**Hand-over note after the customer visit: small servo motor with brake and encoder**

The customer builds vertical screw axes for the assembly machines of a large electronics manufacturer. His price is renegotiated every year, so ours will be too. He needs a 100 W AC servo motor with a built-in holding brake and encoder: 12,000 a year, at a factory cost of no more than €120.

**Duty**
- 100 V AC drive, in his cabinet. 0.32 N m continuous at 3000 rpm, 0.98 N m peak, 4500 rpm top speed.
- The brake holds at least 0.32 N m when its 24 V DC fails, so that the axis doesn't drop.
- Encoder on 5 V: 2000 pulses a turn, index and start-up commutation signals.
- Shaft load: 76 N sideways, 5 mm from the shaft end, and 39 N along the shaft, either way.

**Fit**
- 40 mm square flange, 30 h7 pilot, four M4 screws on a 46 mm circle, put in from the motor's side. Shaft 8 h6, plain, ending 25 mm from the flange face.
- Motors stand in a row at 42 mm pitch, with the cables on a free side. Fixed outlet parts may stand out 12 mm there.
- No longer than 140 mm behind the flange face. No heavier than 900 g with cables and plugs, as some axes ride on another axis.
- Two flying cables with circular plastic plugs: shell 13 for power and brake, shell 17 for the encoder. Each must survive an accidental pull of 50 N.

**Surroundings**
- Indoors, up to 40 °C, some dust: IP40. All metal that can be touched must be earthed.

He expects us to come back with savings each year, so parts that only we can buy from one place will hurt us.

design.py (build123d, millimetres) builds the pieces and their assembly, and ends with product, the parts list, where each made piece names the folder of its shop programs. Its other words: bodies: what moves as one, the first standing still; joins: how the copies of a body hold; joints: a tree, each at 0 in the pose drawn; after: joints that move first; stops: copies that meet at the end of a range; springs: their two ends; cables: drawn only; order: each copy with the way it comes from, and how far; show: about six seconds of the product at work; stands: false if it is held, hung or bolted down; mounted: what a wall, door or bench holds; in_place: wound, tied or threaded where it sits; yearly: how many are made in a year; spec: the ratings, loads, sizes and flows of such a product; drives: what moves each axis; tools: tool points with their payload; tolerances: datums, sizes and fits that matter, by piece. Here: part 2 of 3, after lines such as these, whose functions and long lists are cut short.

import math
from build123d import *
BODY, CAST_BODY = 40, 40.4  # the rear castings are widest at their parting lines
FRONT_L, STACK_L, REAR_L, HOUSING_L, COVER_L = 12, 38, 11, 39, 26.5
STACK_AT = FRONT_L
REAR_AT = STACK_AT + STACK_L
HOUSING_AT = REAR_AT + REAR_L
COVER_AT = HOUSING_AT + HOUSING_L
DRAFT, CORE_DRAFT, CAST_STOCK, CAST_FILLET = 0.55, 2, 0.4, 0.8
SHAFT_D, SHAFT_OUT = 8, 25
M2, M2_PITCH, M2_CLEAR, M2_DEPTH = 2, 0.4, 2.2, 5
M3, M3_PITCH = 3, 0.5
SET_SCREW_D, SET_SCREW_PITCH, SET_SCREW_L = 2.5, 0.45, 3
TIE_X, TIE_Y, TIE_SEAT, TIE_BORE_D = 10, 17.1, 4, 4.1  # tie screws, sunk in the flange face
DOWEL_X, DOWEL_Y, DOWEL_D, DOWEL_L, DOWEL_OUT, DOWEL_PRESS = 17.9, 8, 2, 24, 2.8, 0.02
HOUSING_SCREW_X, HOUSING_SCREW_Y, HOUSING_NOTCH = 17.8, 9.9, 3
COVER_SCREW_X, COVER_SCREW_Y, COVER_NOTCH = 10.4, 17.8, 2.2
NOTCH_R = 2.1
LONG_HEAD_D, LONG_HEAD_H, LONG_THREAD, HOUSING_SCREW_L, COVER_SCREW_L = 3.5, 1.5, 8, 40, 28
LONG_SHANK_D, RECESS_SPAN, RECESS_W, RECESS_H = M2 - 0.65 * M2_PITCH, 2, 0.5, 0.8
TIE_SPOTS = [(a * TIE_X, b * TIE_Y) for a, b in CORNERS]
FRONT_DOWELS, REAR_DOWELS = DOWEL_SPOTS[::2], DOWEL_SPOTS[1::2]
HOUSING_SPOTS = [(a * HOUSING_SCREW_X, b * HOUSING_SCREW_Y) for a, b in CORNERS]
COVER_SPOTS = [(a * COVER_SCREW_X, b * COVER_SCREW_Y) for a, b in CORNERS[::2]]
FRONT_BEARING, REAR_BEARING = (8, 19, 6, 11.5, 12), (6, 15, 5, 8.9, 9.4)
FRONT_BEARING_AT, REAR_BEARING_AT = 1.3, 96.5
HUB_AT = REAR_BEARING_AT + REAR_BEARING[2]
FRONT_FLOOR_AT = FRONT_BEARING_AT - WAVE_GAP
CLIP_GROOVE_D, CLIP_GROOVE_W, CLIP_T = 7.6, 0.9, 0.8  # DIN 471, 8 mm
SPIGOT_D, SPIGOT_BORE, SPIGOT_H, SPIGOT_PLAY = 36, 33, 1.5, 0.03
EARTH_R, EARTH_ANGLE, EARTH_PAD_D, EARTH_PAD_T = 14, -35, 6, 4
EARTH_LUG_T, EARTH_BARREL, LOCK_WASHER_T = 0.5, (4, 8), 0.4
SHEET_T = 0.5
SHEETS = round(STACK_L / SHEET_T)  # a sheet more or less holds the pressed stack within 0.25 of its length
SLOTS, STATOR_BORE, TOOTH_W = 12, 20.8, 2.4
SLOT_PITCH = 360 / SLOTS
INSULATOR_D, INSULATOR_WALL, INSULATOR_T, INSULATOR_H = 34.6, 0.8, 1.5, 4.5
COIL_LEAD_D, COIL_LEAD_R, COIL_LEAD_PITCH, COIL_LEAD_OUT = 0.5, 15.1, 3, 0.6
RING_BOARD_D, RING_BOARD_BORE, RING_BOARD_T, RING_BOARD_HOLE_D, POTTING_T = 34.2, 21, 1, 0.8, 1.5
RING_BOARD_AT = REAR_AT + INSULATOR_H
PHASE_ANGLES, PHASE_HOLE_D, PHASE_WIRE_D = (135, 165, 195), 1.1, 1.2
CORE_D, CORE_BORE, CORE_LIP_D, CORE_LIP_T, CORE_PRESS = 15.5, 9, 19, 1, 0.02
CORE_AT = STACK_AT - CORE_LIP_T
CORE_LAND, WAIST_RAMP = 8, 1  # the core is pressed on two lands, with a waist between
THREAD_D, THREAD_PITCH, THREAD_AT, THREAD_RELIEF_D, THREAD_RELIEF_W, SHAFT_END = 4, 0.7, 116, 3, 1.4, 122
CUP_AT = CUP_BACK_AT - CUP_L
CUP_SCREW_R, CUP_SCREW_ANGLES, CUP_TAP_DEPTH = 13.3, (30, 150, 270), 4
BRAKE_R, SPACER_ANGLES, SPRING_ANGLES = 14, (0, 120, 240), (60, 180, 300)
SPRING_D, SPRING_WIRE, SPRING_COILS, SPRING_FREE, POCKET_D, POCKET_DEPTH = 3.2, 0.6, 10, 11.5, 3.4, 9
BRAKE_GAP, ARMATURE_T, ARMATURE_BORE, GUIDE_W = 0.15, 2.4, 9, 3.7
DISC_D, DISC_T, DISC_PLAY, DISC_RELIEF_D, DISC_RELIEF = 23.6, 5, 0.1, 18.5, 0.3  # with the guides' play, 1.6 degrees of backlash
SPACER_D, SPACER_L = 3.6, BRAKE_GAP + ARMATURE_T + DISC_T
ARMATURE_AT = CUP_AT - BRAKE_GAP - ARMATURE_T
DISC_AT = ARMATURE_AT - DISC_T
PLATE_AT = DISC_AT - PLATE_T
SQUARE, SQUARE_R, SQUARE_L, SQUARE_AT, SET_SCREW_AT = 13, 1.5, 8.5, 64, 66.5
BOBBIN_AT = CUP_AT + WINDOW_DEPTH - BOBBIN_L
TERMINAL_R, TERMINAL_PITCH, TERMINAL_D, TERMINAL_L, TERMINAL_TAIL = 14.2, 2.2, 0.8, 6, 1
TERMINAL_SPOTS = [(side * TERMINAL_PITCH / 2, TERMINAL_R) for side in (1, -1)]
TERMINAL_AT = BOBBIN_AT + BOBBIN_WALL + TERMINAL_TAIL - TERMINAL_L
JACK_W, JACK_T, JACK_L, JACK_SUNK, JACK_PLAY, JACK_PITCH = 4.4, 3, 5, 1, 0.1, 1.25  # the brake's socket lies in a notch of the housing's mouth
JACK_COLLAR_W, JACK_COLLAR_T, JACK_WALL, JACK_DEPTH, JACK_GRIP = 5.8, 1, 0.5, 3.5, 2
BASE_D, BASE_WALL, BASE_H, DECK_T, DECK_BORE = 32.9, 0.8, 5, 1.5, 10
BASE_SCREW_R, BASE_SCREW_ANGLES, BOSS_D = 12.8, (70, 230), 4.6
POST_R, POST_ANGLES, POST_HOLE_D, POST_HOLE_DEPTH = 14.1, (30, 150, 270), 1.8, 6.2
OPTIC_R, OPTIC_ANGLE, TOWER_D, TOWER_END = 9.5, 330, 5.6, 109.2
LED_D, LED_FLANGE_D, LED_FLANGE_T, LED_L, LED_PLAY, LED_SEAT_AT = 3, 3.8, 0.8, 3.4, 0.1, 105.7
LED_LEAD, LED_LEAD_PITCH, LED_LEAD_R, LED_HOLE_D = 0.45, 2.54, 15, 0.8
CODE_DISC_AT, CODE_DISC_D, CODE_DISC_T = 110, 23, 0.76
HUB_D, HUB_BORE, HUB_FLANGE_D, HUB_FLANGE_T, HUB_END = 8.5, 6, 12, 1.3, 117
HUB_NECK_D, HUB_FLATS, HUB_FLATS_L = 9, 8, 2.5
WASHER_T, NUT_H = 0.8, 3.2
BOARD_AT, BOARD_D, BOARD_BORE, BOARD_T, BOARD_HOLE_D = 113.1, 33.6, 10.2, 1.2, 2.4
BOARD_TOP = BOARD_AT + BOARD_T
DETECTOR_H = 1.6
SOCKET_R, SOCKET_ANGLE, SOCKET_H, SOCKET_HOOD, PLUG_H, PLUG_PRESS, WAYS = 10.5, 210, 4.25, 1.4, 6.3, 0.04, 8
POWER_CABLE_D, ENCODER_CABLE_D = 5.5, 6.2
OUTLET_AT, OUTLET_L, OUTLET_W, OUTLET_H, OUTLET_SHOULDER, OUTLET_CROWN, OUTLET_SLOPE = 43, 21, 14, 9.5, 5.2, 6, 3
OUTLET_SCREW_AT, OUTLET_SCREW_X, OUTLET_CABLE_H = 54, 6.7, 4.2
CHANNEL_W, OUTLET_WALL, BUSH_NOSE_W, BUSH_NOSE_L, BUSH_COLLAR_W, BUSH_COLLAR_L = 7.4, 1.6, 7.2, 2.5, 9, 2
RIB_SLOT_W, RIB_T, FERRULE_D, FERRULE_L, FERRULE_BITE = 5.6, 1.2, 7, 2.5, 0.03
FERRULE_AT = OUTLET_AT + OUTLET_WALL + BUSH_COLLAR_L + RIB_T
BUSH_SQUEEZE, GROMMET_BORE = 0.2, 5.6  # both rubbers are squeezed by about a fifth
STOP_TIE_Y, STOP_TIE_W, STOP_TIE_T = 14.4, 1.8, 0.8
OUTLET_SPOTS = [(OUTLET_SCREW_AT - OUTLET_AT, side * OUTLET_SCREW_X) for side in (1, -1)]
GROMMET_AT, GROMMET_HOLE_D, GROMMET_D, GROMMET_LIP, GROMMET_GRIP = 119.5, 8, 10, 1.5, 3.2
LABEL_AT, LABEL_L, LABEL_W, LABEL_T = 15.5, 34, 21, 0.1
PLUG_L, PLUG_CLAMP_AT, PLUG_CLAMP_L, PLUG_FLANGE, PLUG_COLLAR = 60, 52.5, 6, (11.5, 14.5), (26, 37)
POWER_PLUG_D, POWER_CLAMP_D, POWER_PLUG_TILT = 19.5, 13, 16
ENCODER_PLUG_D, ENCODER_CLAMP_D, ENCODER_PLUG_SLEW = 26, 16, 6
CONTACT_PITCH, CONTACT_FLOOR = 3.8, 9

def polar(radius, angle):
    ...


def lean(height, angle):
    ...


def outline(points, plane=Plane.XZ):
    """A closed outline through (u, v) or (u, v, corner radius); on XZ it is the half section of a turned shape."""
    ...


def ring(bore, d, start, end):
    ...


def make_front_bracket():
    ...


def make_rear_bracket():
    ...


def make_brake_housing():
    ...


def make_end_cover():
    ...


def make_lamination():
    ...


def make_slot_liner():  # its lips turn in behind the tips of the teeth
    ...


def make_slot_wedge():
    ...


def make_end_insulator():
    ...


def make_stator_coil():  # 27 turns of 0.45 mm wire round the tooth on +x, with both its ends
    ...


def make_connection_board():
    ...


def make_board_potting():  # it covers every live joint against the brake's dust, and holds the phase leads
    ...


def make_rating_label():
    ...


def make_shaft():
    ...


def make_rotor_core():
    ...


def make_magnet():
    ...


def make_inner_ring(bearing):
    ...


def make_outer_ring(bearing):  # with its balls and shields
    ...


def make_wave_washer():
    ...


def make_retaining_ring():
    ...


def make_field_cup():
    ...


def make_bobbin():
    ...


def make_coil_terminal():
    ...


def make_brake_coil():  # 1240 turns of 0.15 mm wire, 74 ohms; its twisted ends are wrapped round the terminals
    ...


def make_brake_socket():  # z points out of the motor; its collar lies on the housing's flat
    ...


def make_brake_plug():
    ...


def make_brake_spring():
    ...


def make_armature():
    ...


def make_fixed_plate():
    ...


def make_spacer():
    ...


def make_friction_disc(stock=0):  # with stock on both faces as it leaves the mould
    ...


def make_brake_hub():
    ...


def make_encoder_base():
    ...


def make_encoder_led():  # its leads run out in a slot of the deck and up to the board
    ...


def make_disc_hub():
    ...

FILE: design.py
def make_code_disc():  # its chrome faces the sensor; centred under a microscope before it is bonded
    with BuildPart() as disc:
        revolve(ring(HUB_NECK_D + 0.3, CODE_DISC_D, 0, CODE_DISC_T), Axis.Z)
    return disc.part


def make_encoder_board():
    with BuildPart() as board:
        with BuildSketch():
            Circle(BOARD_D / 2)
            Circle(BOARD_BORE / 2, mode=Mode.SUBTRACT)
            with Locations([polar(POST_R, angle) for angle in POST_ANGLES]):
                Circle(BOARD_HOLE_D / 2, mode=Mode.SUBTRACT)
            with PolarLocations(LED_LEAD_R, 1, OPTIC_ANGLE):
                with GridLocations(0, LED_LEAD_PITCH, 1, 2):
                    Circle(LED_HOLE_D / 2, mode=Mode.SUBTRACT)
        extrude(amount=BOARD_T)
    return board.part


def make_photo_detector():  # clear SO-8 package
    with BuildPart() as detector:
        with Locations((0, 0, 0.1)):
            Box(4.9, 3.9, DETECTOR_H - 0.1, align=(Align.CENTER, Align.CENTER, Align.MIN))
        with GridLocations(1.27, 4.8, 4, 2):
            Box(0.4, 1.2, 0.3, align=(Align.CENTER, Align.CENTER, Align.MIN))
    return detector.part


def make_encoder_socket():  # Molex Pico-Clasp, top entry, with its key rib and the hood of its lock
    with BuildPart() as socket:
        Box(2.9, WAYS + 2, SOCKET_H, align=(Align.CENTER, Align.CENTER, Align.MIN))
        Box(2.9 / 2 + SOCKET_HOOD, WAYS - 2, SOCKET_H, align=(Align.MIN, Align.CENTER, Align.MIN))
        with Locations((0, 0, 1.25)):
            Box(2, WAYS + 1, SOCKET_H, align=(Align.CENTER, Align.CENTER, Align.MIN), mode=Mode.SUBTRACT)
        with Locations((0.85, 0, 0)):
            Box(0.3, 1, SOCKET_H, align=(Align.CENTER, Align.CENTER, Align.MIN))
    return socket.part


def make_board_plug():  # Molex Pico-Clasp
    with BuildPart() as plug:
        with Locations((0, 0, 1.25)):
            Box(2, WAYS + 1 + PLUG_PRESS, SOCKET_H - 1.25, align=(Align.CENTER, Align.CENTER, Align.MIN))
        with Locations((0.85, 0, 0)):
            Box(0.3, 1, SOCKET_H, align=(Align.CENTER, Align.CENTER, Align.MIN), mode=Mode.SUBTRACT)
        with Locations((0, 0, SOCKET_H)):
            Box(2.8, WAYS + 3, PLUG_H - SOCKET_H, align=(Align.CENTER, Align.CENTER, Align.MIN))
    return plug.part


# Cable outlets; the outlet block has x along the motor toward the rear and z away from its side

def arch(width, start, end, sole=0):
    """A round-topped channel for the power cable, from start to end along x."""
    with BuildPart() as channel:
        with BuildSketch(Plane.YZ.offset(start)):
            with BuildLine():
                foot = width / 2 + lean(OUTLET_CABLE_H, 1)
                Polyline((-width / 2, OUTLET_CABLE_H), (-foot, sole), (foot, sole), (width / 2, OUTLET_CABLE_H))
                ThreePointArc((width / 2, OUTLET_CABLE_H), (0, OUTLET_CABLE_H + min(width, BUSH_NOSE_W + 0.6) / 2), (-width / 2, OUTLET_CABLE_H))
            make_face()
        extrude(amount=end - start, dir=(1, 0, 0))
    return channel.part


def outlet_side(inset=0):
    return outline([(0, 0), (OUTLET_L - inset, 0), (OUTLET_L - inset - lean(OUTLET_CABLE_H, 1.5), OUTLET_CABLE_H, 1),
                    (OUTLET_L - inset - OUTLET_SLOPE, OUTLET_H + 0.2), (lean(OUTLET_H, 2.5), OUTLET_H + 0.2)])


def outlet_skin():
    section = [(OUTLET_W / 2, 0), (OUTLET_W / 2 - lean(OUTLET_SHOULDER, 1.5), OUTLET_SHOULDER, 1), (OUTLET_CROWN / 2, OUTLET_H, 2)]
    with BuildPart() as skin:
        extrude(outline(section + [(-u, *rest) for u, *rest in section[::-1]], Plane.YZ), OUTLET_L, dir=(1, 0, 0))
        extrude(outlet_side(), OUTLET_W, both=True, mode=Mode.INTERSECT)
        with BuildSketch():
            with Locations(OUTLET_SPOTS):
                Circle(NOTCH_R + 0.3)
        extrude(amount=OUTLET_SHOULDER, taper=1.5)
        with Locations([(x, y, OUTLET_SHOULDER) for x, y in OUTLET_SPOTS]):
            Cone(NOTCH_R, NOTCH_R + 0.1, OUTLET_H - OUTLET_SHOULDER, align=(Align.CENTER, Align.CENTER, Align.MIN), mode=Mode.SUBTRACT)
    return skin.part


def make_outlet_block():
    with BuildPart() as block:
        add(outlet_skin())
        # The sole slopes with the draft of the rear bracket that it is screwed to
        front = (CAST_BODY - BODY) / 2 - lean(HOUSING_AT + CAST_STOCK - OUTLET_AT, DRAFT)
        extrude(outline([(0, 0), (OUTLET_L, 0), (OUTLET_L, front + lean(OUTLET_L, DRAFT)), (0, front)]), OUTLET_W, both=True, mode=Mode.SUBTRACT)
        with Locations(OUTLET_SPOTS):
            Cone(M2_CLEAR / 2 + 0.1, M2_CLEAR / 2 + 0.05, OUTLET_SHOULDER, align=(Align.CENTER, Align.CENTER, Align.MIN), mode=Mode.SUBTRACT)
        # Mouth, pocket for the bush's collar, the rib that stops the cable's ferrule, and the channel for the leads
        add(arch(BUSH_NOSE_W, 0, OUTLET_WALL), mode=Mode.SUBTRACT)
        add(arch(BUSH_COLLAR_W, OUTLET_WALL, OUTLET_WALL + BUSH_COLLAR_L), mode=Mode.SUBTRACT)
        add(arch(RIB_SLOT_W, OUTLET_WALL + BUSH_COLLAR_L, FERRULE_AT - OUTLET_AT), mode=Mode.SUBTRACT)
        with BuildPart(mode=Mode.SUBTRACT):
            add(arch(CHANNEL_W, FERRULE_AT - OUTLET_AT, OUTLET_L))
            extrude(outlet_side(OUTLET_WALL), OUTLET_W, both=True, mode=Mode.INTERSECT)
    return block.part


def make_outlet_bush():  # the outlet block squeezes it on the cable's jacket and on the stack
    with BuildPart() as bush:
        add(arch(BUSH_NOSE_W, -BUSH_NOSE_L, 0, -BUSH_SQUEEZE))
        add(arch(BUSH_COLLAR_W, 0, BUSH_COLLAR_L, -BUSH_SQUEEZE))
        with Locations(Plane((0, 0, OUTLET_CABLE_H), z_dir=(1, 0, 0))):
            Hole(POWER_CABLE_D / 2 - BUSH_SQUEEZE)
    return bush.part


def make_cable_ferrule():
    with BuildPart() as ferrule:
        revolve(ring(POWER_CABLE_D - 2 * FERRULE_BITE, FERRULE_D, 0, FERRULE_L), Axis.Z)
    return ferrule.part


def make_grommet():
    bore, neck, lip = GROMMET_BORE / 2, GROMMET_HOLE_D / 2, GROMMET_D / 2
    with BuildPart() as grommet:
        revolve(outline([(bore, GROMMET_LIP), (lip, GROMMET_LIP, 1), (lip, 0), (neck, 0), (neck, -GROMMET_GRIP), (neck + 0.6, -GROMMET_GRIP),
                         (neck, -GROMMET_GRIP - 1), (bore, -GROMMET_GRIP - 1)]), Axis.Z)
    return grommet.part


def make_stop_tie():  # behind the grommet, it takes a pull on the encoder cable
    with BuildPart() as tie:
        revolve(ring(ENCODER_CABLE_D, ENCODER_CABLE_D + 2 * STOP_TIE_T, -STOP_TIE_W / 2, STOP_TIE_W / 2), Axis.Z)
        with Locations((0, -ENCODER_CABLE_D / 2 - STOP_TIE_T / 4)):
            Box(3, 2.4, 3, align=(Align.CENTER, Align.MAX, Align.CENTER))
    return tie.part


def make_earth_lug():
    with BuildPart() as lug:
        with BuildSketch():
            Circle(2.75)
            Rectangle(EARTH_BARREL[0] + 1, 2, align=(Align.MIN, Align.CENTER))
            Circle(1.6, mode=Mode.SUBTRACT)
        extrude(amount=EARTH_LUG_T)
        with BuildSketch(Plane.YZ.offset(EARTH_BARREL[0])):
            with Locations((0, 1.25)):
                Circle(1.25)
                Circle(0.7, mode=Mode.SUBTRACT)
        extrude(amount=EARTH_BARREL[1] - EARTH_BARREL[0])
    return lug.part


# Circular plastic connectors; z runs from the mouth to the cable

def contact_spots(count):
    return [(i * CONTACT_PITCH, j * CONTACT_PITCH) for j in (-1, 1, 0) for i in (-1, 0, 1)][:count]


def make_receptacle(d, contacts):
    r, collar = d / 2, PLUG_COLLAR[0]
    with BuildPart() as shell:
        revolve(outline([(0, CONTACT_FLOOR), (r - 2, CONTACT_FLOOR), (r - 2, 0), (r, 0, 0.6), (r, 3), (r - 0.7, 3.5), (r - 0.7, PLUG_FLANGE[0]), (r + 0.3, PLUG_FLANGE[0]),
                         (r + 0.3, PLUG_FLANGE[1]), (r - 0.6, PLUG_FLANGE[1]), (r - 1, collar), (r - 2, collar), (r - 2, collar + 7),
                         (r - 3.5, collar + 7), (r - 3.5, CONTACT_FLOOR + 9), (0, CONTACT_FLOOR + 9)]), Axis.Z)
        with BuildSketch(Plane.XY.offset(PLUG_FLANGE[0])):
            with PolarLocations(r - 0.5, 4):
                RegularPolygon(3, 4)
            fillet([v for v in vertices() if math.hypot(v.X, v.Y) > r + 2], 1.2)
            Circle(r - 1, mode=Mode.SUBTRACT)
        extrude(amount=PLUG_FLANGE[1] - PLUG_FLANGE[0])
        # Lead-in of the coupling thread, the key and the contact cavities
        with PolarLocations(r, 3, 60):
            Box(1.4, 3.5, 7, mode=Mode.SUBTRACT)
        with Locations((r - 2.3, 0, 1)):
            Box(1, 1.6, CONTACT_FLOOR, align=(Align.CENTER, Align.CENTER, Align.MIN))
        with Locations(contact_spots(contacts)):
            Hole(1.2)
    return shell.part


def make_backshell(d, clamp_d, cable_d):
    r, (start, end) = d / 2, PLUG_COLLAR
    with BuildPart() as shell:
        revolve(outline([(r - 2, start), (r + 0.2, start), (r + 0.2, end), (clamp_d / 2, PLUG_CLAMP_AT), (clamp_d / 2, PLUG_L), (cable_d / 2, PLUG_L),
                         (cable_d / 2, PLUG_CLAMP_AT), (clamp_d / 2 - 1.5, PLUG_CLAMP_AT - 1), (r - 2, end)]), Axis.Z)
        with BuildSketch(Plane.XY.offset(start)):
            with PolarLocations(r + 0.2, 12):
                RectangleRounded(1.8, 1.6, 0.5)
        extrude(amount=end - start)
        # Saddle for the cable clamp, with two screw holes
        with Locations((0, 0, PLUG_CLAMP_AT)):
            Box(BODY, BODY, PLUG_CLAMP_L + 2, align=(Align.MIN, Align.CENTER, Align.MIN), mode=Mode.SUBTRACT)
        with BuildSketch(Plane.YZ):
            with Locations((0, PLUG_CLAMP_AT + PLUG_CLAMP_L / 2 + 0.5)):
                SlotCenterToCenter(clamp_d + 2, PLUG_CLAMP_L)
                with GridLocations(clamp_d + 2, 0, 2, 1):
                    Circle(0.85, mode=Mode.SUBTRACT)
        extrude(amount=-4.5)
        Hole(cable_d / 2, PLUG_L)
    return shell.part


def make_clamp_bar(clamp_d, cable_d):
    with BuildPart() as bar:
        with BuildSketch(Plane.YZ):
            SlotCenterToCenter(clamp_d + 2, PLUG_CLAMP_L)
            with GridLocations(clamp_d + 2, 0, 2, 1):
                Circle(1.2, mode=Mode.SUBTRACT)
        extrude(amount=2.5)
        Cylinder(clamp_d / 2 - 1.5, PLUG_CLAMP_L, arc_size=180, rotation=(0, 0, -90), align=(Align.CENTER, Align.MIN, Align.CENTER))
        Hole(cable_d / 2)
    return bar.part


def make_contact():
    with BuildPart() as contact:
        revolve(outline([(0, 2), (0.8, 2, 0.7), (0.8, CONTACT_FLOOR), (1.2, CONTACT_FLOOR), (1.2, CONTACT_FLOOR + 13), (0, CONTACT_FLOOR + 13)]), Axis.Z)
    return contact.part


def make_cable_tie():  # round both cables; the encoder cable lies on +x
    with BuildPart() as tie:
        with BuildSketch():
            SlotCenterToCenter((POWER_CABLE_D + ENCODER_CABLE_D) / 2, ENCODER_CABLE_D + 2)
            with Locations((-ENCODER_CABLE_D - 2, 0)):
                RectangleRounded(4.5, 5, 0.8)
            SlotCenterToCenter((POWER_CABLE_D + ENCODER_CABLE_D) / 2, ENCODER_CABLE_D, mode=Mode.SUBTRACT)
        extrude(amount=1.75, both=True)
    return tie.part


def make_marker_tape(cable_d):
    with BuildPart() as tape:
        revolve(ring(cable_d + 0.05, cable_d + 0.5, -MARKER_L / 2, MARKER_L / 2), Axis.Z)
    return tape.part


def long_screw_profile(length):
    """Half section of a long M2 screw as headed; the thread is rolled up from the shank."""
    return [(0, -length), (LONG_SHANK_D / 2 - 0.15, -length), (LONG_SHANK_D / 2, 0.25 - length), (LONG_SHANK_D / 2, 0, 0.15),
            (LONG_HEAD_D / 2, 0, 0.2), (LONG_HEAD_D / 2, LONG_HEAD_H, 0.7), (0, LONG_HEAD_H)]


def cross_recess():
    arm, half = RECESS_SPAN / 2, RECESS_W / 2
    return [(a * u - b * v, b * u + a * v) for a, b in ((1, 0), (0, 1), (-1, 0), (0, -1)) for u, v in ((arm, -half), (arm, half), (half, half))]


def make_long_screw(length):  # pan head after JIS B 1111
    with BuildPart() as screw:
        revolve(outline(long_screw_profile(length)), Axis.Z)
        revolve(outline([(0, -length), (LONG_SHANK_D / 2 - 0.15, -length), (M2 / 2, 0.3 - length), (M2 / 2, LONG_THREAD - length), (0, LONG_THREAD - length)]), Axis.Z)
        extrude(outline(cross_recess(), Plane.XY.offset(LONG_HEAD_H)), RECESS_H, dir=(0, 0, -1), mode=Mode.SUBTRACT)
    return screw.part


# Standard parts

def make_pan_screw(d, length, head_d, head_h, point=0):
    tip = [(0, -length), (0.2, -length), (d / 2, point - length)] if point else [(0, -length), (0.38 * d, -length), (d / 2, 0.12 * d - length)]
    with BuildPart() as screw:
        revolve(outline([*tip, (d / 2, 0), (head_d / 2, 0), (head_d / 2, head_h, 0.55 * head_h), (0, head_h)]), Axis.Z)
        with BuildSketch(Plane.XY.offset(head_h)):
            Rectangle(0.55 * head_d, 0.12 * head_d)
            Rectangle(0.12 * head_d, 0.55 * head_d)
        extrude(amount=-0.6 * head_h, mode=Mode.SUBTRACT)
    return screw.part


def make_m2_screw(length):
    return make_pan_screw(M2, length, 4, 1.6)


def make_tie_screw():
    with BuildPart() as screw:
        revolve(outline([(0, -50), (0.76, -50), (1, -49.76), (1, 0), (1.9, 0), (1.9, 1.8), (1.75, 2), (0, 2)]), Axis.Z)
        with BuildSketch(Plane.XY.offset(2)):
            RegularPolygon(0.75, 6, major_radius=False)
        extrude(amount=-1.1, mode=Mode.SUBTRACT)
    return screw.part


def make_set_screw():
    with BuildPart() as screw:
        revolve(outline([(0, -SET_SCREW_L), (0.95, -SET_SCREW_L), (SET_SCREW_D / 2, 0.3 - SET_SCREW_L), (SET_SCREW_D / 2, 0), (0, 0)]), Axis.Z)
        with BuildSketch():
            RegularPolygon(0.65, 6, major_radius=False)
        extrude(amount=-1.2, mode=Mode.SUBTRACT)
    return screw.part


def make_dowel():
    with BuildPart() as dowel:
        Cylinder((DOWEL_D + DOWEL_PRESS) / 2, DOWEL_L, align=(Align.CENTER, Align.CENTER, Align.MIN))
        chamfer(dowel.edges().filter_by(GeomType.CIRCLE), 0.25)
        Hole(0.3 * DOWEL_D)
    return dowel.part


def make_washer():
    with BuildPart() as washer:
        revolve(ring(4.3, 9, 0, WASHER_T), Axis.Z)
    return washer.part


def make_lock_washer():  # DIN 6797 A for M3, pressed flat
    with BuildPart() as washer:
        with BuildSketch():
            Circle(3)
            Circle(1.6, mode=Mode.SUBTRACT)
            with PolarLocations(3, 6):
                Rectangle(1.4, 1.2, mode=Mode.SUBTRACT)
        extrude(amount=LOCK_WASHER_T)
    return washer.part


def make_nut():
    with BuildPart() as nut:
        with BuildSketch():
            RegularPolygon(3.5, 6, major_radius=False)
        extrude(amount=NUT_H)
        revolve(outline([(THREAD_D / 2, 0), (3.5, 0), (4.2, 0.5), (4.2, NUT_H - 0.5), (3.5, NUT_H), (THREAD_D / 2, NUT_H)]), Axis.Z, mode=Mode.INTERSECT)
    return nut.part


# Places

MOTOR = Location(Plane((0, 0, CAST_BODY / 2), x_dir=(0, 0, 1), z_dir=(-1, 0, 0)))
FORWARD = Rot(180, 0, 0)


def at(station, spot=(0, 0), turn=0):
    """A place on the motor: its station, its spot across the axis, and its turn about the axis."""
    return MOTOR * Pos(*spot, station) * Rot(0, 0, turn)


def on_side(station, x=0, y=BODY / 2):
    """A place on the cable side, with z pointing away from the motor."""
    return MOTOR * Location(Plane((x, y, station), x_dir=(0, 0, 1), z_dir=(0, 1, 0)))


def heading(bearing, climb=0):
    run, rise = polar(1, climb)
    return (*polar(run, bearing), rise)


def along(place, bearing, climb=0):
    """A place on the table with z along a cable and x upward."""
    return Location(Plane(place, x_dir=heading(bearing, climb + 90), z_dir=heading(bearing, climb)))


POWER_PLUG = along((-21.8, 60, 48), 180, -POWER_PLUG_TILT)
ENCODER_PLUG = along((-5, 44, ENCODER_PLUG_D / 2 + 2), 90 + ENCODER_PLUG_SLEW)
CLAMP = Pos(0, 0, PLUG_CLAMP_AT + PLUG_CLAMP_L / 2 + 0.5)
CLAMPS = [(POWER_PLUG, POWER_CLAMP_D), (ENCODER_PLUG, ENCODER_CLAMP_D)]
TIE_HEIGHT = ENCODER_CABLE_D / 2 + 1
TIES = [along((-56, 78, TIE_HEIGHT), 110) * Rot(0, 0, -90), along((-84, 108, TIE_HEIGHT), 140) * Rot(0, 0, -90)]
EARTH_LUG = at(HOUSING_AT + SPIGOT_H, polar(EARTH_R, EARTH_ANGLE), EARTH_ANGLE + 115)
BRAKE_JACK = on_side(HOUSING_AT + JACK_SUNK - JACK_T / 2, y=CAST_BODY / 2)
BOARD_SOCKET = at(BOARD_TOP, polar(SOCKET_R, SOCKET_ANGLE), SOCKET_ANGLE)
CABLE_Y, JACKET_END, ENCODER_JACKET_END = BODY / 2 + OUTLET_CABLE_H, FERRULE_AT + FERRULE_L + 0.2, 12.8
TIE_PITCH, MARKER_L, JACKET_WALL = (POWER_CABLE_D + ENCODER_CABLE_D) / 4, 18, 0.7
POWER_MARKERS = [POWER_PLUG * Pos(0, 0, PLUG_L + 16), along((-140, 97, 18), 270, 1)]
ENCODER_MARKERS = [along((-20, 132, 11), 105, -12), along((-66, 167, 3.6), -3)]


def passing(place, length, x=0, sense=1):
    """Two stops of a cable, where it runs straight along the z of a place."""
    return [((place * Pos(x, 0, sense * z)).position, place.z_axis.direction * sense) for z in (-length / 2, length / 2)]


def lying(x, y, z, bearing, climb=0):
    return Vector(x, y, z), Vector(heading(bearing, climb))


def into_plug(plug):
    return passing(plug * Pos(0, 0, PLUG_L - 5), 12, sense=-1)


POWER_STOPS = [*passing(at(JACKET_END - 4.25, (0, CABLE_Y)), 8.5, sense=-1), lying(-29.5, 29.5, 19, 45, -8), lying(-24.5, 42, 16, 90, -18), lying(-29.5, 54, 11, 135, -18),
               lying(-42, 64, 6, 138, -12), *passing(TIES[0], 4, -TIE_PITCH), lying(-65.5, 96, 3.2, 134), *passing(TIES[1], 4, -TIE_PITCH), lying(-100, 125, 12, 155, 20),
               lying(-126, 124, 17, 208, 4), *passing(POWER_MARKERS[1], MARKER_L), lying(-130, 68, 19.5, 315, 5),
               *passing(POWER_MARKERS[0], MARKER_L, sense=-1), *into_plug(POWER_PLUG)]
ENCODER_STOPS = [*passing(on_side(GROMMET_AT, y=ENCODER_JACKET_END + 4.5), 9), lying(-113.5, 36, 19, 45, -8), lying(-99.5, 42, 15.5, 2, -16),
                 lying(-79, 43, 9, 8, -14), lying(-60, 56, 4.5, 62, -4), *passing(TIES[0], 4, TIE_PITCH), lying(-70.5, 92, 3.3, 134), *passing(TIES[1], 4, TIE_PITCH),
                 lying(-104, 127, 3.2, 115), lying(-103, 150, 3.2, 60), *passing(ENCODER_MARKERS[1], MARKER_L), lying(-40, 161, 4.5, -32, 5),
                 *passing(ENCODER_MARKERS[0], MARKER_L, sense=-1), *into_plug(ENCODER_PLUG)]


def cable_run(stops):
    """A cable's centre line: a straight, or two tangent arcs, from each stop to the next."""
    edges = []
    for (a, u), (b, v) in zip(stops, stops[1:]):
        span = b - a
        if span.cross(u).length < 1e-6:
            edges.append(Edge.make_line(a, b))
            continue
        ahead = span.dot(u + v)
        leg = span.dot(span) / (ahead + math.sqrt(ahead ** 2 + 2 * (1 - u.dot(v)) * span.dot(span)))
        joint = (a + u * leg + b - v * leg) / 2
        edges += [Edge.make_tangent_arc(a, u, joint), Edge.make_tangent_arc(joint, b - v * leg - joint, b)]
    return Wire(edges)


def make_jacket(stops, d):
    with BuildPart() as jacket:
        with BuildSketch(Plane(stops[0][0], z_dir=stops[0][1])):
            Circle(d / 2)
            Circle(d / 2 - JACKET_WALL, mode=Mode.SUBTRACT)
        sweep(path=cable_run(stops))
    return jacket.part


if __name__ == "__main__":
    lamination, liner, wedge, insulator, coil = make_lamination(), make_slot_liner(), make_slot_wedge(), make_end_insulator(), make_stator_coil()
    spring, spacer, terminal, contact, cable_tie = make_brake_spring(), make_spacer(), make_coil_terminal(), make_contact(), make_cable_tie()
    power_marker, encoder_marker, m2x12 = make_marker_tape(POWER_CABLE_D), make_marker_tape(ENCODER_CABLE_D), make_m2_screw(12)
    dowel, tie_screw, tapping_screw = make_dowel(), make_tie_screw(), make_pan_screw(2.2, 6.5, 4.2, 1.8, point=1.76)
    m2x8, housing_screw, cover_screw = make_m2_screw(8), make_long_screw(HOUSING_SCREW_L), make_long_screw(COVER_SCREW_L)
    assembly = Compound(children=[
        at(0) * make_front_bracket(),  # Front bracket-1
        *[at(STACK_AT + k * SHEET_T) * lamination for k in range(SHEETS)],  # Stator lamination
        *[at(STACK_AT - INSULATOR_T, turn=(k + 0.5) * SLOT_PITCH) * liner for k in range(SLOTS)],  # Slot liner
        at(STACK_AT) * FORWARD * insulator,  # End insulator-1
        at(REAR_AT) * insulator,  # End insulator-2
        *[at(STACK_AT, turn=k * SLOT_PITCH) * coil for k in range(SLOTS)],  # Stator coil
        *[at(STACK_AT - INSULATOR_T, turn=(k + 0.5) * SLOT_PITCH) * wedge for k in range(SLOTS)],  # Slot wedge
        at(RING_BOARD_AT) * make_connection_board(),  # Connection board-1
        at(RING_BOARD_AT + RING_BOARD_T) * make_board_potting(),  # Board potting-1
        at(REAR_AT) * make_rear_bracket(),  # Rear bracket-1

        *[at(station, spot) * dowel for station, spots in ((STACK_AT - DOWEL_OUT, FRONT_DOWELS), (REAR_AT + DOWEL_OUT - DOWEL_L, REAR_DOWELS)) for spot in spots],  # Dowel
        *[at(TIE_SEAT, spot) * FORWARD * tie_screw for spot in TIE_SPOTS],  # Tie screw
        at(LABEL_AT + LABEL_L / 2, (BODY / 2, 0)) * Rot(0, 90, 0) * make_rating_label(),  # Rating label-1
        at(0) * make_shaft(),  # Shaft-1
        at(CORE_AT) * make_rotor_core(),  # Rotor core-1
        at(STACK_AT) * make_magnet(),  # Rotor magnet-1
        at(FRONT_BEARING_AT) * make_inner_ring(FRONT_BEARING),  # Front bearing inner ring-1
        at(FRONT_BEARING_AT) * make_outer_ring(FRONT_BEARING),  # Front bearing outer ring-1
        at(FRONT_FLOOR_AT) * make_wave_washer(),  # Wave washer-1
        at(FRONT_BEARING_AT - CLIP_GROOVE_W) * make_retaining_ring(),  # Retaining ring-1
        at(REAR_BEARING_AT) * make_inner_ring(REAR_BEARING),  # Rear bearing inner ring-1
        at(REAR_BEARING_AT) * make_outer_ring(REAR_BEARING),  # Rear bearing outer ring-1
        at(SQUARE_AT) * make_brake_hub(),  # Brake hub-1
        at(SET_SCREW_AT, (SQUARE / 2, 0)) * Rot(0, 90, 0) * make_set_screw(),  # Set screw-1
        at(HOUSING_AT) * make_brake_housing(),  # Brake housing-1
        *[at(COVER_AT - HOUSING_NOTCH, spot) * housing_screw for spot in HOUSING_SPOTS],  # Housing screw
        at(CUP_AT) * make_field_cup(),  # Field cup-1
        *[at(COVER_AT, polar(CUP_SCREW_R, angle)) * m2x8 for angle in CUP_SCREW_ANGLES],  # Cup screw
        at(BOBBIN_AT) * make_bobbin(),  # Bobbin-1
        at(BOBBIN_AT) * make_brake_coil(),  # Brake coil-1
        *[at(TERMINAL_AT, spot) * terminal for spot in TERMINAL_SPOTS],  # Coil terminal
        BRAKE_JACK * make_brake_socket(),  # Brake socket-1
        BRAKE_JACK * make_brake_plug(),  # Brake plug-1
        *[at(CUP_AT - BRAKE_GAP, polar(BRAKE_R, angle)) * spring for angle in SPRING_ANGLES],  # Brake spring
        at(ARMATURE_AT) * make_armature(),  # Armature-1
        at(DISC_AT) * make_friction_disc(),  # Friction disc-1
        *[at(DISC_AT, polar(BRAKE_R, angle)) * spacer for angle in SPACER_ANGLES],  # Spacer
        at(PLATE_AT) * make_fixed_plate(),  # Fixed plate-1
        *[at(PLATE_AT, polar(BRAKE_R, angle)) * FORWARD * m2x12 for angle in SPACER_ANGLES],  # Plate screw
        at(COVER_AT) * make_encoder_base(),  # Encoder base-1
        *[at(COVER_AT + BASE_H, polar(BASE_SCREW_R, angle)) * m2x8 for angle in BASE_SCREW_ANGLES],  # Base screw
        at(LED_SEAT_AT, polar(OPTIC_R, OPTIC_ANGLE), OPTIC_ANGLE) * make_encoder_led(),  # Encoder LED-1
        at(HUB_AT) * make_disc_hub(),  # Disc hub-1
        at(CODE_DISC_AT) * make_code_disc(),  # Code disc-1
        at(HUB_END) * make_washer(),  # Hub washer-1
        at(HUB_END + WASHER_T) * make_nut(),  # Hub nut-1
        at(BOARD_AT) * make_encoder_board(),  # Encoder board-1
        at(BOARD_AT, polar(OPTIC_R, OPTIC_ANGLE), OPTIC_ANGLE) * FORWARD * make_photo_detector(),  # Photo detector-1
        BOARD_SOCKET * make_encoder_socket(),  # Board socket-1
        BOARD_SOCKET * make_board_plug(),  # Board plug-1
        *[at(BOARD_TOP, polar(POST_R, angle)) * tapping_screw for angle in POST_ANGLES],  # Board screw
        at(COVER_AT) * make_end_cover(),  # End cover-1
        *[at(COVER_AT + COVER_L - COVER_NOTCH, spot) * cover_screw for spot in COVER_SPOTS],  # Cover screw
        on_side(GROMMET_AT, y=CAST_BODY / 2 - lean(GROMMET_AT - COVER_AT, DRAFT)) * make_grommet(),  # Grommet-1
        on_side(GROMMET_AT, y=STOP_TIE_Y) * make_stop_tie(),  # Strain relief tie-1
        on_side(OUTLET_AT) * make_outlet_block(),  # Outlet block-1
        on_side(OUTLET_AT + OUTLET_WALL) * make_outlet_bush(),  # Outlet bush-1
        at(FERRULE_AT, (0, CABLE_Y)) * make_cable_ferrule(),  # Cable ferrule-1
        *[on_side(OUTLET_SCREW_AT, side * OUTLET_SCREW_X, BODY / 2 + OUTLET_SHOULDER) * m2x8 for side in (1, -1)],  # Outlet screw
        EARTH_LUG * make_earth_lug(),  # Earth lug-1
        EARTH_LUG * Pos(0, 0, EARTH_LUG_T) * make_lock_washer(),  # Toothed washer-1
        EARTH_LUG * Pos(0, 0, EARTH_LUG_T + LOCK_WASHER_T) * make_pan_screw(M3, 5, 5.6, 2.4),  # Earth screw-1
        POWER_PLUG * make_receptacle(POWER_PLUG_D, 6),  # Power plug-1
        POWER_PLUG * make_backshell(POWER_PLUG_D, POWER_CLAMP_D, POWER_CABLE_D),  # Power plug backshell-1
        POWER_PLUG * CLAMP * make_clamp_bar(POWER_CLAMP_D, POWER_CABLE_D),  # Power plug clamp-1
        ENCODER_PLUG * make_receptacle(ENCODER_PLUG_D, 9),  # Encoder plug-1
        ENCODER_PLUG * make_backshell(ENCODER_PLUG_D, ENCODER_CLAMP_D, ENCODER_CABLE_D),  # Encoder plug backshell-1
        ENCODER_PLUG * CLAMP * make_clamp_bar(ENCODER_CLAMP_D, ENCODER_CABLE_D),  # Encoder plug clamp-1
        *[plug * Pos(*spot) * contact for plug, count in ((POWER_PLUG, 6), (ENCODER_PLUG, 9)) for spot in contact_spots(count)],  # Pin contact
        *[plug * CLAMP * Pos(2.5, side * (d / 2 + 1)) * Rot(0, 90, 0) * tapping_screw for plug, d in CLAMPS for side in (1, -1)],  # Clamp screw
        *[place * cable_tie for place in TIES],  # Cable tie
        Location() * make_jacket(POWER_STOPS, POWER_CABLE_D),  # Power cable-1
        Location() * make_jacket(ENCODER_STOPS, ENCODER_CABLE_D),  # Encoder cable-1
        *[place * power_marker for place in POWER_MARKERS],  # Power cable marker
        *[place * encoder_marker for place in ENCODER_MARKERS],  # Encoder cable marker
    ])


def copies(name, count):
    return [f"{name}-{k + 1}" for k in range(count)]


def made(folder, material, finish, **more):
    return {"folder": folder, "material": material, "finish": finish, **more}


def bought(name, material, finish, grams, **more):
    return {"bought": name, "material": material, "finish": finish, "grams": grams, **more}


def rolled_thread(length):
    return [{"male": True, "d": M2, "pitch": M2_PITCH, "from": [0, 0, LONG_THREAD - length], "to": [0, 0, -length]}]


def m2_threads(spots, start, depth):
    return [{"male": False, "d": M2, "pitch": M2_PITCH, "from": [x, y, start], "to": [x, y, start - depth]} for x, y in spots]


def point(place, x=0, y=0, z=0):
    return [round(v, 3) for v in (place * Pos(x, y, z)).position]


def way(place, spot, direction):
    """A point of a wire and its direction there, both in the coordinates of a place."""
    return (place * Pos(*spot)).position, (Location((0, 0, 0), place.orientation) * Pos(*direction)).position.normalized()


def wire(d, colour, *points):
    return {"d": d, "finish": f"{colour} plastic", "through": [["frame", [round(v, 3) for v in a], [round(v, 3) for v in b]] for a, b in points]}


def core(d, colour, stops, offset, pin, *inside):
    """A core from its pin contact, along the jacket at an offset (up, sideways), and on inside the motor."""
    run, spots = cable_run(stops), []
    for k in range(CORE_POINTS, -1, -1):
        ahead = run.tangent_at(k / CORE_POINTS)
        side = Vector(UP).cross(ahead).normalized()
        spots.append((run.position_at(k / CORE_POINTS) + ahead.cross(side) * offset[0] + side * offset[1], -ahead))
    return wire(d, colour, pin, *spots, *inside)


def put(names, direction, travel):
    return {"put": [names] if isinstance(names, str) else names, "from": list(direction), "travel": travel}


def group(name, steps, direction, travel):
    return [{"group": name, "steps": steps}, put(f"@{name}", direction, travel)]


FRONT, REAR, UP, SIDE = (1, 0, 0), (-1, 0, 0), (0, 0, 1), (0, 1, 0)
LAMINATIONS, LINERS, WEDGES, COILS = copies("Stator lamination", SHEETS), copies("Slot liner", SLOTS), copies("Slot wedge", SLOTS), copies("Stator coil", SLOTS)
DOWELS, TERMINALS, CONTACTS, CLAMP_SCREWS = copies("Dowel", 4), copies("Coil terminal", 2), copies("Pin contact", 15), copies("Clamp screw", 4)
POWER_TAPES, ENCODER_TAPES = copies("Power cable marker", 2), copies("Encoder cable marker", 2)
BRAKE_WIRE_D, BRAKE_LEAD_D, SIGNAL_WIRE_D, CORE_RING, CORE_POINTS = 0.9, 0.7, 0.6, 1.3, 40
PHASE_BEND, NOTCH_LANE, NOTCH_CROSS_AT, PHASE_LANES = 3 * PHASE_WIRE_D, 1.4, 58, (14.4, 12.9, 11.4)  # the cores' way to the board
SERVICE_LOOP = [((6, 7.5), 0.5, -25), ((12.5, -2), 1.5, -90), ((-2, -14), 3, 175)]  # spot, height over the grommet and bearing
PLUG_APPROACH = 45  # the cores come to the board's plug aslant, from the cover's wall


def pin(plug, k):
    return way(plug, (*contact_spots(9)[k], CONTACT_FLOOR + 13), (0, 0, 1))


def power_core(k, d, colour, angle, *inside):
    """A core of the power cable, at that angle in the jacket."""
    return core(d, colour, POWER_STOPS, polar(CORE_RING, angle), pin(POWER_PLUG, k), *inside)


def notch_core(k, colour, *inside):
    """One of the four thick cores; in the outlet block they fan out, and bend down through the rear bracket's notch side by side."""
    x, angle = (k - 1.5) * NOTCH_LANE, 180 + 60 * k
    y = CABLE_Y + polar(CORE_RING, angle)[1]
    return power_core(k, PHASE_WIRE_D, colour, angle, way(MOTOR, (x, y, NOTCH_CROSS_AT - PHASE_BEND), (0, 0, 1)),
                      way(MOTOR, (x, y - PHASE_BEND, NOTCH_CROSS_AT), (0, -1, 0)), way(MOTOR, (x, SPIGOT_BORE / 2, NOTCH_CROSS_AT), (0, -1, 0)), *inside)


def phase_core(k, colour):
    """It runs round over the potting, and down into its hole in the board."""
    angle, top = PHASE_ANGLES[k], RING_BOARD_AT + RING_BOARD_T
    lane = [way(at(top + PHASE_BEND, turn=a), (PHASE_LANES[k], 0, 0), (0, 1, 0)) for a in PHASE_ANGLES[:k]]
    return notch_core(k, colour, *lane, way(at(top + POTTING_T, turn=angle), (COIL_LEAD_R, 0, 0), (0, 0, -1)), way(at(top, turn=angle), (COIL_LEAD_R, 0, 0), (0, 0, -1)))


def brake_core(k, side):
    """It arches over the other cores into the brake's plug."""
    bend, top = 3 * BRAKE_WIRE_D, JACK_COLLAR_T + JACK_GRIP
    return power_core(k, BRAKE_WIRE_D, "yellow", 90 - 30 * side, way(BRAKE_JACK, (-bend, side * JACK_PITCH / 2, top + bend), (1, 0, 0)),
                      way(BRAKE_JACK, (0, side * JACK_PITCH / 2, top), (0, 0, -1)))


def brake_lead(side):
    """From the brake's socket past fixed plate and disc to a terminal of the coil; it is fast at both ends, and comes and goes with the housing."""
    bend, x = 3 * BRAKE_LEAD_D, side * TERMINAL_PITCH / 2
    return wire(BRAKE_LEAD_D, "yellow", way(BRAKE_JACK, (0, side * JACK_PITCH / 2, -JACK_L), (0, 0, -1)), way(BRAKE_JACK, (bend, side * JACK_PITCH / 2, -JACK_L - bend), (1, 0, 0)),
                way(MOTOR, (x, TERMINAL_R, PLATE_AT), (0, 0, 1)), way(MOTOR, (x, TERMINAL_R, TERMINAL_AT), (0, 0, 1)))


def signal_core(k, colour):
    """A core of the encoder cable; its loop round the cover's collar lets the cover come off before the plug is pulled."""
    contact, rise, (up, side) = k - (WAYS - 1) / 2, 2.2, polar(CORE_RING, 360 * k / WAYS)
    loop = [way(at(GROMMET_AT + lift, spot, bearing), (0, 0.7 * up, 0.7 * side), (1, 0, 0)) for spot, lift, bearing in SERVICE_LOOP]
    return core(SIGNAL_WIRE_D, colour, ENCODER_STOPS, (up, side), pin(ENCODER_PLUG, k), *loop,
                way(BOARD_SOCKET * Pos(0, contact) * Rot(0, 0, PLUG_APPROACH), (rise, 0, PLUG_H + rise), (-1, 0, 0)), way(BOARD_SOCKET, (0, contact, PLUG_H), (0, 0, -1)))


def plug_steps(name, place, contacts, screws):
    back, top = (Vector(point(place, **{axis: 1})) - place.position for axis in "zx")
    return [put(f"{name} backshell-1", -back, 15), *group(name.lower(), [{"put": [f"{name}-1"]}, put(contacts, back, 35)], -back, 10),
            put(f"{name} clamp-1", top, 15), put(screws, top, 15)]


STATOR_STEPS = [
    {"put": LAMINATIONS[:1]}, *[put(name, REAR, 5) for name in LAMINATIONS[1:]], put(DOWELS[:2], FRONT, 25), put(DOWELS[2:], REAR, 25), put(LINERS, REAR, 45),
    put("End insulator-1", FRONT, 10), put("End insulator-2", REAR, 10), {"put": COILS, "in_place": "wound"}, put(WEDGES, REAR, 45), put("Connection board-1", REAR, 10)]
# The bonded ring is magnetised in a fixture, and the rotor is balanced to G2.5 with putty on both ends of the core, before the bearing goes on
ROTOR_STEPS = [
    {"put": ["Shaft-1"]}, put("Rotor core-1", REAR, 115), put("Rotor magnet-1", REAR, 115),
    put(["Front bearing inner ring-1", "Front bearing outer ring-1"], FRONT, 35), put("Retaining ring-1", FRONT, 30)]
BOBBIN_STEPS = [{"put": ["Bobbin-1"]}, put(TERMINALS, FRONT, 5), {"put": ["Brake coil-1"], "in_place": "wound"}]
# A square mandrel in the cup's bore centres the friction disc while the plate is screwed down
BRAKE_STEPS = [
    {"put": ["Field cup-1"]}, *group("wound bobbin", BOBBIN_STEPS, FRONT, 20),
    put(copies("Brake spring", 3), FRONT, 15), put("Armature-1", FRONT, 10), put(copies("Spacer", 3), FRONT, 10), put("Friction disc-1", FRONT, 10),
    put("Fixed plate-1", FRONT, 10), put(copies("Plate screw", 3), FRONT, 15)]
# The socket's leads are soldered to the terminals before the brake goes in, and the socket follows it into its notch
HOUSING_STEPS = [
    {"put": ["Brake housing-1"]}, put(["Rear bearing inner ring-1", "Rear bearing outer ring-1"], FRONT, 45),
    *group("brake", BRAKE_STEPS, FRONT, 40), put(copies("Cup screw", 3), REAR, 12), put("Brake socket-1", FRONT, 5)]
BASE_STEPS = [{"put": ["Encoder base-1"]}, put("Encoder LED-1", FRONT, 20)]
BOARD_STEPS = [{"put": ["Encoder board-1"]}, put("Photo detector-1", FRONT, 5), put("Board socket-1", REAR, 8)]
SHAFT_SEATS = [(SHAFT_D, FRONT_BEARING_AT + FRONT_BEARING[2] / 2), (CORE_BORE + CORE_PRESS, STACK_AT + CORE_LAND / 2), (CORE_BORE + CORE_PRESS, REAR_AT - CORE_LAND / 2)]
GAP_CHAIN, GAP_BAND = [("Spacer", (SPACER_D + M2_CLEAR) / 4, SPACER_L), ("Armature", DISC_D / 2 - 1, ARMATURE_T), ("Friction disc", DISC_D / 2 - 1, DISC_T)], 0.01
LENGTH_BAND, REAMED_ZONE, PUNCHED_ZONE, LAND_R = 0.05, 0.04, 0.1, BODY / 2 - 1


def level(radius, z):
    """A plane face that lies in a chain of lengths."""
    return {"at": [0, -radius, z], "place": LENGTH_BAND}


def dowel_places(spots, z, zone=REAMED_ZONE):
    return [{"at": [x, y, z], "position": zone} for x, y in spots]


product = {
    "name": "AC servo motor, 40 mm, 100 W, with holding brake and encoder",
    "yearly": 12000,
    "pieces": {
        "Front bracket": made("front_bracket", "aluminium A380", "#262523 paint", inside="aluminium"),
        "Rear bracket": made("rear_bracket", "aluminium A380", "#262523 paint", inside="aluminium", threads=m2_threads(HOUSING_SPOTS, REAR_L, M2_DEPTH)),
        "Brake housing": made("brake_housing", "aluminium A380", "#262523 paint", inside="aluminium", threads=m2_threads(COVER_SPOTS, HOUSING_L, M2_DEPTH)),
        "End cover": made("end_cover", "aluminium A380", "#262523 paint", inside="aluminium"),
        "Stator lamination": made("stator_lamination", "electrical steel M400-50A", "#2e2d2b paint", inside="steel"),
        "Slot liner": made("slot_liner", "PET", "white plastic"),  # a class F polyester laminate
        "Slot wedge": made("slot_wedge", "PBT-GF30 V0", "#e6dfc8 plastic"),
        "End insulator": made("end_insulator", "PBT-GF30 V0", "#e6dfc8 plastic"),
        "Stator coil": bought("enamelled copper wire 0.45 mm, class F, winding of 27 turns, 0.27 ohm", "copper", "copper", 3.7),
        "Connection board": made("connection_board", "FR4", "green"),
        "Board potting": bought("thixotropic epoxy potting compound, class F", "epoxy", "black plastic", 1.2),
        "Rating label": made("rating_label", "PET", "#c9c9cc plastic"),
        "Dowel": bought("slotted spring dowel pin ISO 8752 2 x 24", "spring steel", "steel", 0.35),
        "Tie screw": {"bought": "ISO4762 M2x50", "finish": "blackened steel"},
        "Shaft": made("shaft", "stainless steel 420", "stainless steel"),
        "Rotor core": made("rotor_core", "free-cutting steel 11SMnPb30", "steel"),
        "Rotor magnet": bought("radially oriented NdFeB ring magnet N38SH, 20 x 15.6 x 38 mm, ten poles", "neodymium", "nickel", 35.5),
        "Front bearing inner ring": {"bought": "BEARING 698"},
        "Front bearing outer ring": {"bought": "BEARING 698"},
        "Rear bearing inner ring": {"bought": "BEARING 696"},
        "Rear bearing outer ring": {"bought": "BEARING 696"},
        "Wave washer": bought("bearing preload wave washer 18.7 x 15 x 0.25, 3.05 high, 35 N/mm", "spring steel", "blackened steel", 0.2, flexible=True),
        "Retaining ring": bought("retaining ring DIN 471 8 x 0.8", "spring steel", "blackened steel", 0.2, flexible=True),
        "Brake hub": made("brake_hub", "sintered steel", "steel"),
        # Set screw, plate, cup and base screws, outlet screws and hub nut are set with thread lock
        "Set screw": {"bought": "ISO4026 M2.5x3"},
        "Field cup": made("field_cup", "free-cutting steel 11SMnPb30", "zinc steel"),
        "Bobbin": made("bobbin", "PBT-GF30", "#e6dfc8 plastic"),
        "Brake coil": bought("enamelled copper wire 0.15 mm, grade 1, winding of 1240 turns, 24 V 7.8 W, for a brake of 0.32 N m", "copper", "copper", 12),
        "Coil terminal": bought("tinned bobbin terminal pin 0.8 x 6", "phosphor bronze", "tin", 0.03),
        "Brake socket": bought("keyed two-way wire-to-wire socket, 1.25 mm pitch, 1 A, 105 C, with PTFE leads", "PA6-GF30 V0", "#efe8d6 plastic", 0.15),
        "Brake plug": bought("keyed two-way crimp plug, 1.25 mm pitch, 1 A, 105 C", "PA6-GF30 V0", "white plastic", 0.05),
        "Brake spring": made("brake_spring", "spring steel", "steel"),
        "Armature": made("armature", "steel DC01", "blackened steel"),
        "Friction disc": made("friction_disc", "bakelite", "#5b4632 plastic"),  # phenolic holding-brake lining with a static friction of 0.4 or more on phosphated steel
        "Spacer": made("spacer", "stainless steel 303", "stainless steel"),
        "Fixed plate": made("fixed_plate", "steel DC01", "blackened steel"),
        "Plate screw": {"bought": "ISO7045 M2x12"},
        "Cup screw": {"bought": "ISO7045 M2x8"},
        "Housing screw": made("housing_screw", "bolt steel 23MnB4", "blackened steel", threads=rolled_thread(HOUSING_SCREW_L)),
        "Encoder base": made("encoder_base", "PPS-GF40", "black plastic"),
        "Base screw": {"bought": "ISO7045 M2x8"},
        "Encoder LED": bought("infrared LED 850 nm, 3 mm, with collimating lens, 20 mA, 110 C", "epoxy", "clear", 0.1),
        "Disc hub": made("disc_hub", "brass C360", "brass"),
        "Code disc": bought("chrome-on-glass encoder disc, 23 x 0.76 mm, five tracks: 500 lines, index, and U, V, W for ten poles", "glass", "clear", 0.7),
        "Hub washer": {"bought": "ISO7089 M4"},
        "Hub nut": {"bought": "ISO4032 M4"},
        "Encoder board": made("encoder_board", "FR4", "green"),
        "Photo detector": bought("phased-array encoder sensor, five tracks on the chip, A and B interpolated fourfold, Z, U, V, W, 5 V, 110 C, clear SO-8", "epoxy", "clear", 0.08),
        "Board socket": bought("Molex Pico-Clasp 501331-0807 socket, 8 ways, 1 A, 105 C", "PA6", "#efe8d6 plastic", 0.2),
        "Board plug": bought("Molex Pico-Clasp 501330-0800 plug, 8 ways, 1 A, 105 C", "PBT-GF30", "white plastic", 0.1),
        "Board screw": {"bought": "TAPPING 2.2x6.5"},
        "Cover screw": made("cover_screw", "bolt steel 23MnB4", "blackened steel", threads=rolled_thread(COVER_SCREW_L)),
        "Grommet": bought("cable grommet, 5.6 mm bore, for an 8 mm hole", "rubber NBR", "black rubber", 0.2),
        "Strain relief tie": bought("cable tie, 1.8 mm", "PA6", "white plastic", 0.1),
        "Outlet block": made("outlet_block", "PBT-GF30 V0", "black plastic"),
        "Outlet bush": made("outlet_bush", "rubber NBR", "black rubber"),
        "Cable ferrule": bought("crimp ferrule for a 5.5 mm cable, 7 x 2.5", "brass C260", "tin", 0.3),
        "Outlet screw": {"bought": "ISO7045 M2x8"},
        "Earth lug": bought("ring terminal M3, 0.5 mm2, for the earth wire", "copper", "tin", 0.2),
        "Toothed washer": bought("toothed lock washer DIN 6797 A 3.2", "spring steel", "zinc steel", 0.05),
        "Earth screw": {"bought": "ISO7045 M3x5"},
        "Power plug": bought("circular plastic connector, shell 13, free-hanging plug body, 250 V 13 A", "PA6-GF30 V0", "black plastic", 6),
        "Power plug backshell": bought("cable clamp for a circular plastic connector, shell 13", "PA6-GF30 V0", "black plastic", 5),
        "Power plug clamp": bought("cable clamp for a circular plastic connector, shell 13", "PA6-GF30 V0", "black plastic", 0.5),
        "Encoder plug": bought("circular plastic connector, shell 17, free-hanging plug body, 250 V 13 A", "PA6-GF30 V0", "black plastic", 11),
        "Encoder plug backshell": bought("cable clamp for a circular plastic connector, shell 17", "PA6-GF30 V0", "black plastic", 8),
        "Encoder plug clamp": bought("cable clamp for a circular plastic connector, shell 17", "PA6-GF30 V0", "black plastic", 0.7),
        "Pin contact": bought("crimp pin contact, size 16, 13 A", "brass C260", "gold", 0.4),
        "Clamp screw": {"bought": "TAPPING 2.2x6.5"},
        "Power cable": bought("power cable, 4 x 0.5 mm2 and 2 x 0.14 mm2, 300 V, ETFE cores for 150 C in a PVC sheath for 105 C", "PVC", "black rubber", 16),
        "Encoder cable": bought("shielded PVC encoder cable, 4 pairs of 0.08 mm2, 105 C", "PVC", "#6b6a62 rubber", 16),
        "Cable tie": bought("cable tie, 3.5 mm", "PA6", "black plastic", 0.3),
        "Power cable marker": bought("marker tape, 18 mm wide", "PVC", "#d5d5d2 plastic", 0.1),
        "Encoder cable marker": bought("marker tape, 18 mm wide, on the thicker cable", "PVC", "#d5d5d2 plastic", 0.1),
    },
    "bodies": {
        "frame": ["Front bracket-1"],
        # The friction disc also floats along its hub, by less than the brake's gap
        "rotor": ["Shaft-1", "Rotor core-1", "Rotor magnet-1", "Front bearing inner ring-1", "Rear bearing inner ring-1", "Retaining ring-1",
                  "Brake hub-1", "Set screw-1", "Friction disc-1", "Disc hub-1", "Code disc-1", "Hub washer-1", "Hub nut-1"],
        "armature": ["Armature-1"],
    },
    "joins": [
        # The sheets are bonded by their varnish; the wound stator is impregnated with its board on, which bonds liners, wedges, insulators and coils
        *[[a, b, "glue"] for a, b in zip(LAMINATIONS, LAMINATIONS[1:])],
        *[[liner, LAMINATIONS[0], "glue"] for liner in LINERS],
        *[[wedge, liner, "glue"] for wedge, liner in zip(WEDGES, LINERS)],
        ["End insulator-1", LAMINATIONS[0], "glue"], ["End insulator-2", LAMINATIONS[-1], "glue"],
        *[[coil, "End insulator-2", "glue"] for coil in COILS],
        *[[coil, "Connection board-1", "solder"] for coil in COILS],
        ["Board potting-1", "Connection board-1", "glue"],
        ["Rating label-1", LAMINATIONS[SHEETS // 2], "glue"],
        ["Dowel-1", "Front bracket-1", "press"], ["Dowel-2", "Front bracket-1", "press"],
        ["Dowel-3", "Rear bracket-1", "press"], ["Dowel-4", "Rear bracket-1", "press"],
        ["Rotor core-1", "Shaft-1", "press"],
        ["Rotor magnet-1", "Rotor core-1", "glue"],  # flexible class F epoxy, cured at 120 C before magnetising, so that the warm core doesn't split the ring
        ["Front bearing inner ring-1", "Shaft-1", "press"],  # a js5 seat; the rear inner ring is clamped by the hub nut
        ["Rear bearing outer ring-1", "Brake housing-1", "glue"],  # retaining compound, so that a pull on the shaft doesn't move the code disc
        ["Bobbin-1", "Field cup-1", "glue"], ["Brake coil-1", "Bobbin-1", "glue"],  # potted in epoxy
        *[["Bobbin-1", terminal, "overmould"] for terminal in TERMINALS], *[["Brake coil-1", terminal, "solder"] for terminal in TERMINALS],
        ["Brake socket-1", "Brake housing-1", "glue"], ["Brake plug-1", "Brake socket-1", "press"],
        ["Encoder LED-1", "Encoder base-1", "glue"], ["Code disc-1", "Disc hub-1", "glue"],
        ["Encoder LED-1", "Encoder board-1", "solder"], ["Photo detector-1", "Encoder board-1", "solder"], ["Board socket-1", "Encoder board-1", "solder"],
        ["Board plug-1", "Board socket-1", "press"],
        ["Grommet-1", "End cover-1", "snap"],
        ["Power plug backshell-1", "Power plug-1", "press"], ["Encoder plug backshell-1", "Encoder plug-1", "press"],
        ["Power cable-1", "Outlet bush-1", "press"], ["Cable ferrule-1", "Power cable-1", "crimp"], ["Encoder cable-1", "Grommet-1", "press"],
        ["Power plug clamp-1", "Power cable-1", "clamp"], ["Encoder plug clamp-1", "Encoder cable-1", "clamp"],
        *[[tape, "Power cable-1", "glue"] for tape in POWER_TAPES], *[[tape, "Encoder cable-1", "glue"] for tape in ENCODER_TAPES],
        *[[tie, "Encoder cable-1", "tie"] for tie in [*copies("Cable tie", 2), "Strain relief tie-1"]],
        *[[contact, "Power plug-1" if k < 6 else "Encoder plug-1", "press"] for k, contact in enumerate(CONTACTS)],  # latched by their lances
    ],
    "joints": [
        {"name": "brake", "type": "slide", "on": "frame", "moves": "armature", "at": point(at(ARMATURE_AT)), "axis": REAR, "range": [0, BRAKE_GAP]},
        {"name": "shaft", "type": "hinge", "on": "frame", "moves": "rotor", "at": point(at(0)), "axis": FRONT, "after": {"brake": BRAKE_GAP}},
    ],
    "stops": [{"joint": "brake", "at": 0, "between": ["Armature-1", "Friction disc-1"]},
              {"joint": "brake", "at": BRAKE_GAP, "between": ["Armature-1", "Field cup-1"]}],
    "springs": [{"copy": f"Brake spring-{k + 1}", "from": ["frame", point(at(CUP_AT + POCKET_DEPTH, polar(BRAKE_R, angle)))],
                 "to": ["armature", point(at(CUP_AT - BRAKE_GAP, polar(BRAKE_R, angle)))]} for k, angle in enumerate(SPRING_ANGLES)],
    "drives": [{"joint": "shaft", "by": ["Stator coil-1", "Rotor magnet-1"], "rated": 0.32, "peak": 0.98, "speed": 4500 * 6, "brake": True}],
    "tools": [{"on": "Shaft-1", "at": point(at(-SHAFT_OUT + 5)), "payload_kg": 7.7}],  # the rated side load of 76 N on the shaft
    # U, V, W: from the external drive on 100 V AC, 2.2 A rated and 7.4 A peak, by three 0.5 mm2 cores of the black cable to the connection board and the coils.
    # Earth: a fourth core, to the lug on the rear bracket; the dowels and tie screws carry it on to every sheet and the front bracket.
    # 24 V DC, 0.32 A: from the cabinet's brake relay with its clamp diode, by two cores of the black cable, the plug under the outlet block and two leads to the coil's terminals.
    # 5 V DC, 0.1 A: from the drive, by the grey cable to the encoder board, whose line driver answers on three pairs (A, B, Z; U, V, W at power-up).
    # The drive holds the fuse and the overload cut-out for the winding.
    # The cabinet's stop button cuts the drive and the 24 V, and the springs then apply the brake.
    "cables": [
        *[phase_core(k, colour) for k, colour in enumerate(("red", "white", "black"))],
        notch_core(3, "green", way(MOTOR, (8, 10.5, HOUSING_AT - 1), (0.7, -0.7, 0.3)),
                   way(EARTH_LUG, (EARTH_BARREL[1], 0, 1.25), (-1, 0, 0)), way(EARTH_LUG, (EARTH_BARREL[0] + 0.5, 0, 1.25), (-1, 0, 0))),
        brake_core(4, 1), brake_core(5, -1), brake_lead(1), brake_lead(-1),
        *[signal_core(k, colour) for k, colour in enumerate(("red", "black", "blue", "brown", "green", "purple", "white", "yellow"))],
        # The shield's drain wire goes to the ninth contact; at the motor the shield stays open
        wire(SIGNAL_WIRE_D, "grey", pin(ENCODER_PLUG, WAYS), way(ENCODER_PLUG, (ENCODER_CABLE_D / 2 - JACKET_WALL - SIGNAL_WIRE_D / 2, 0, PLUG_CLAMP_AT), (0, 0, 1))),
    ],
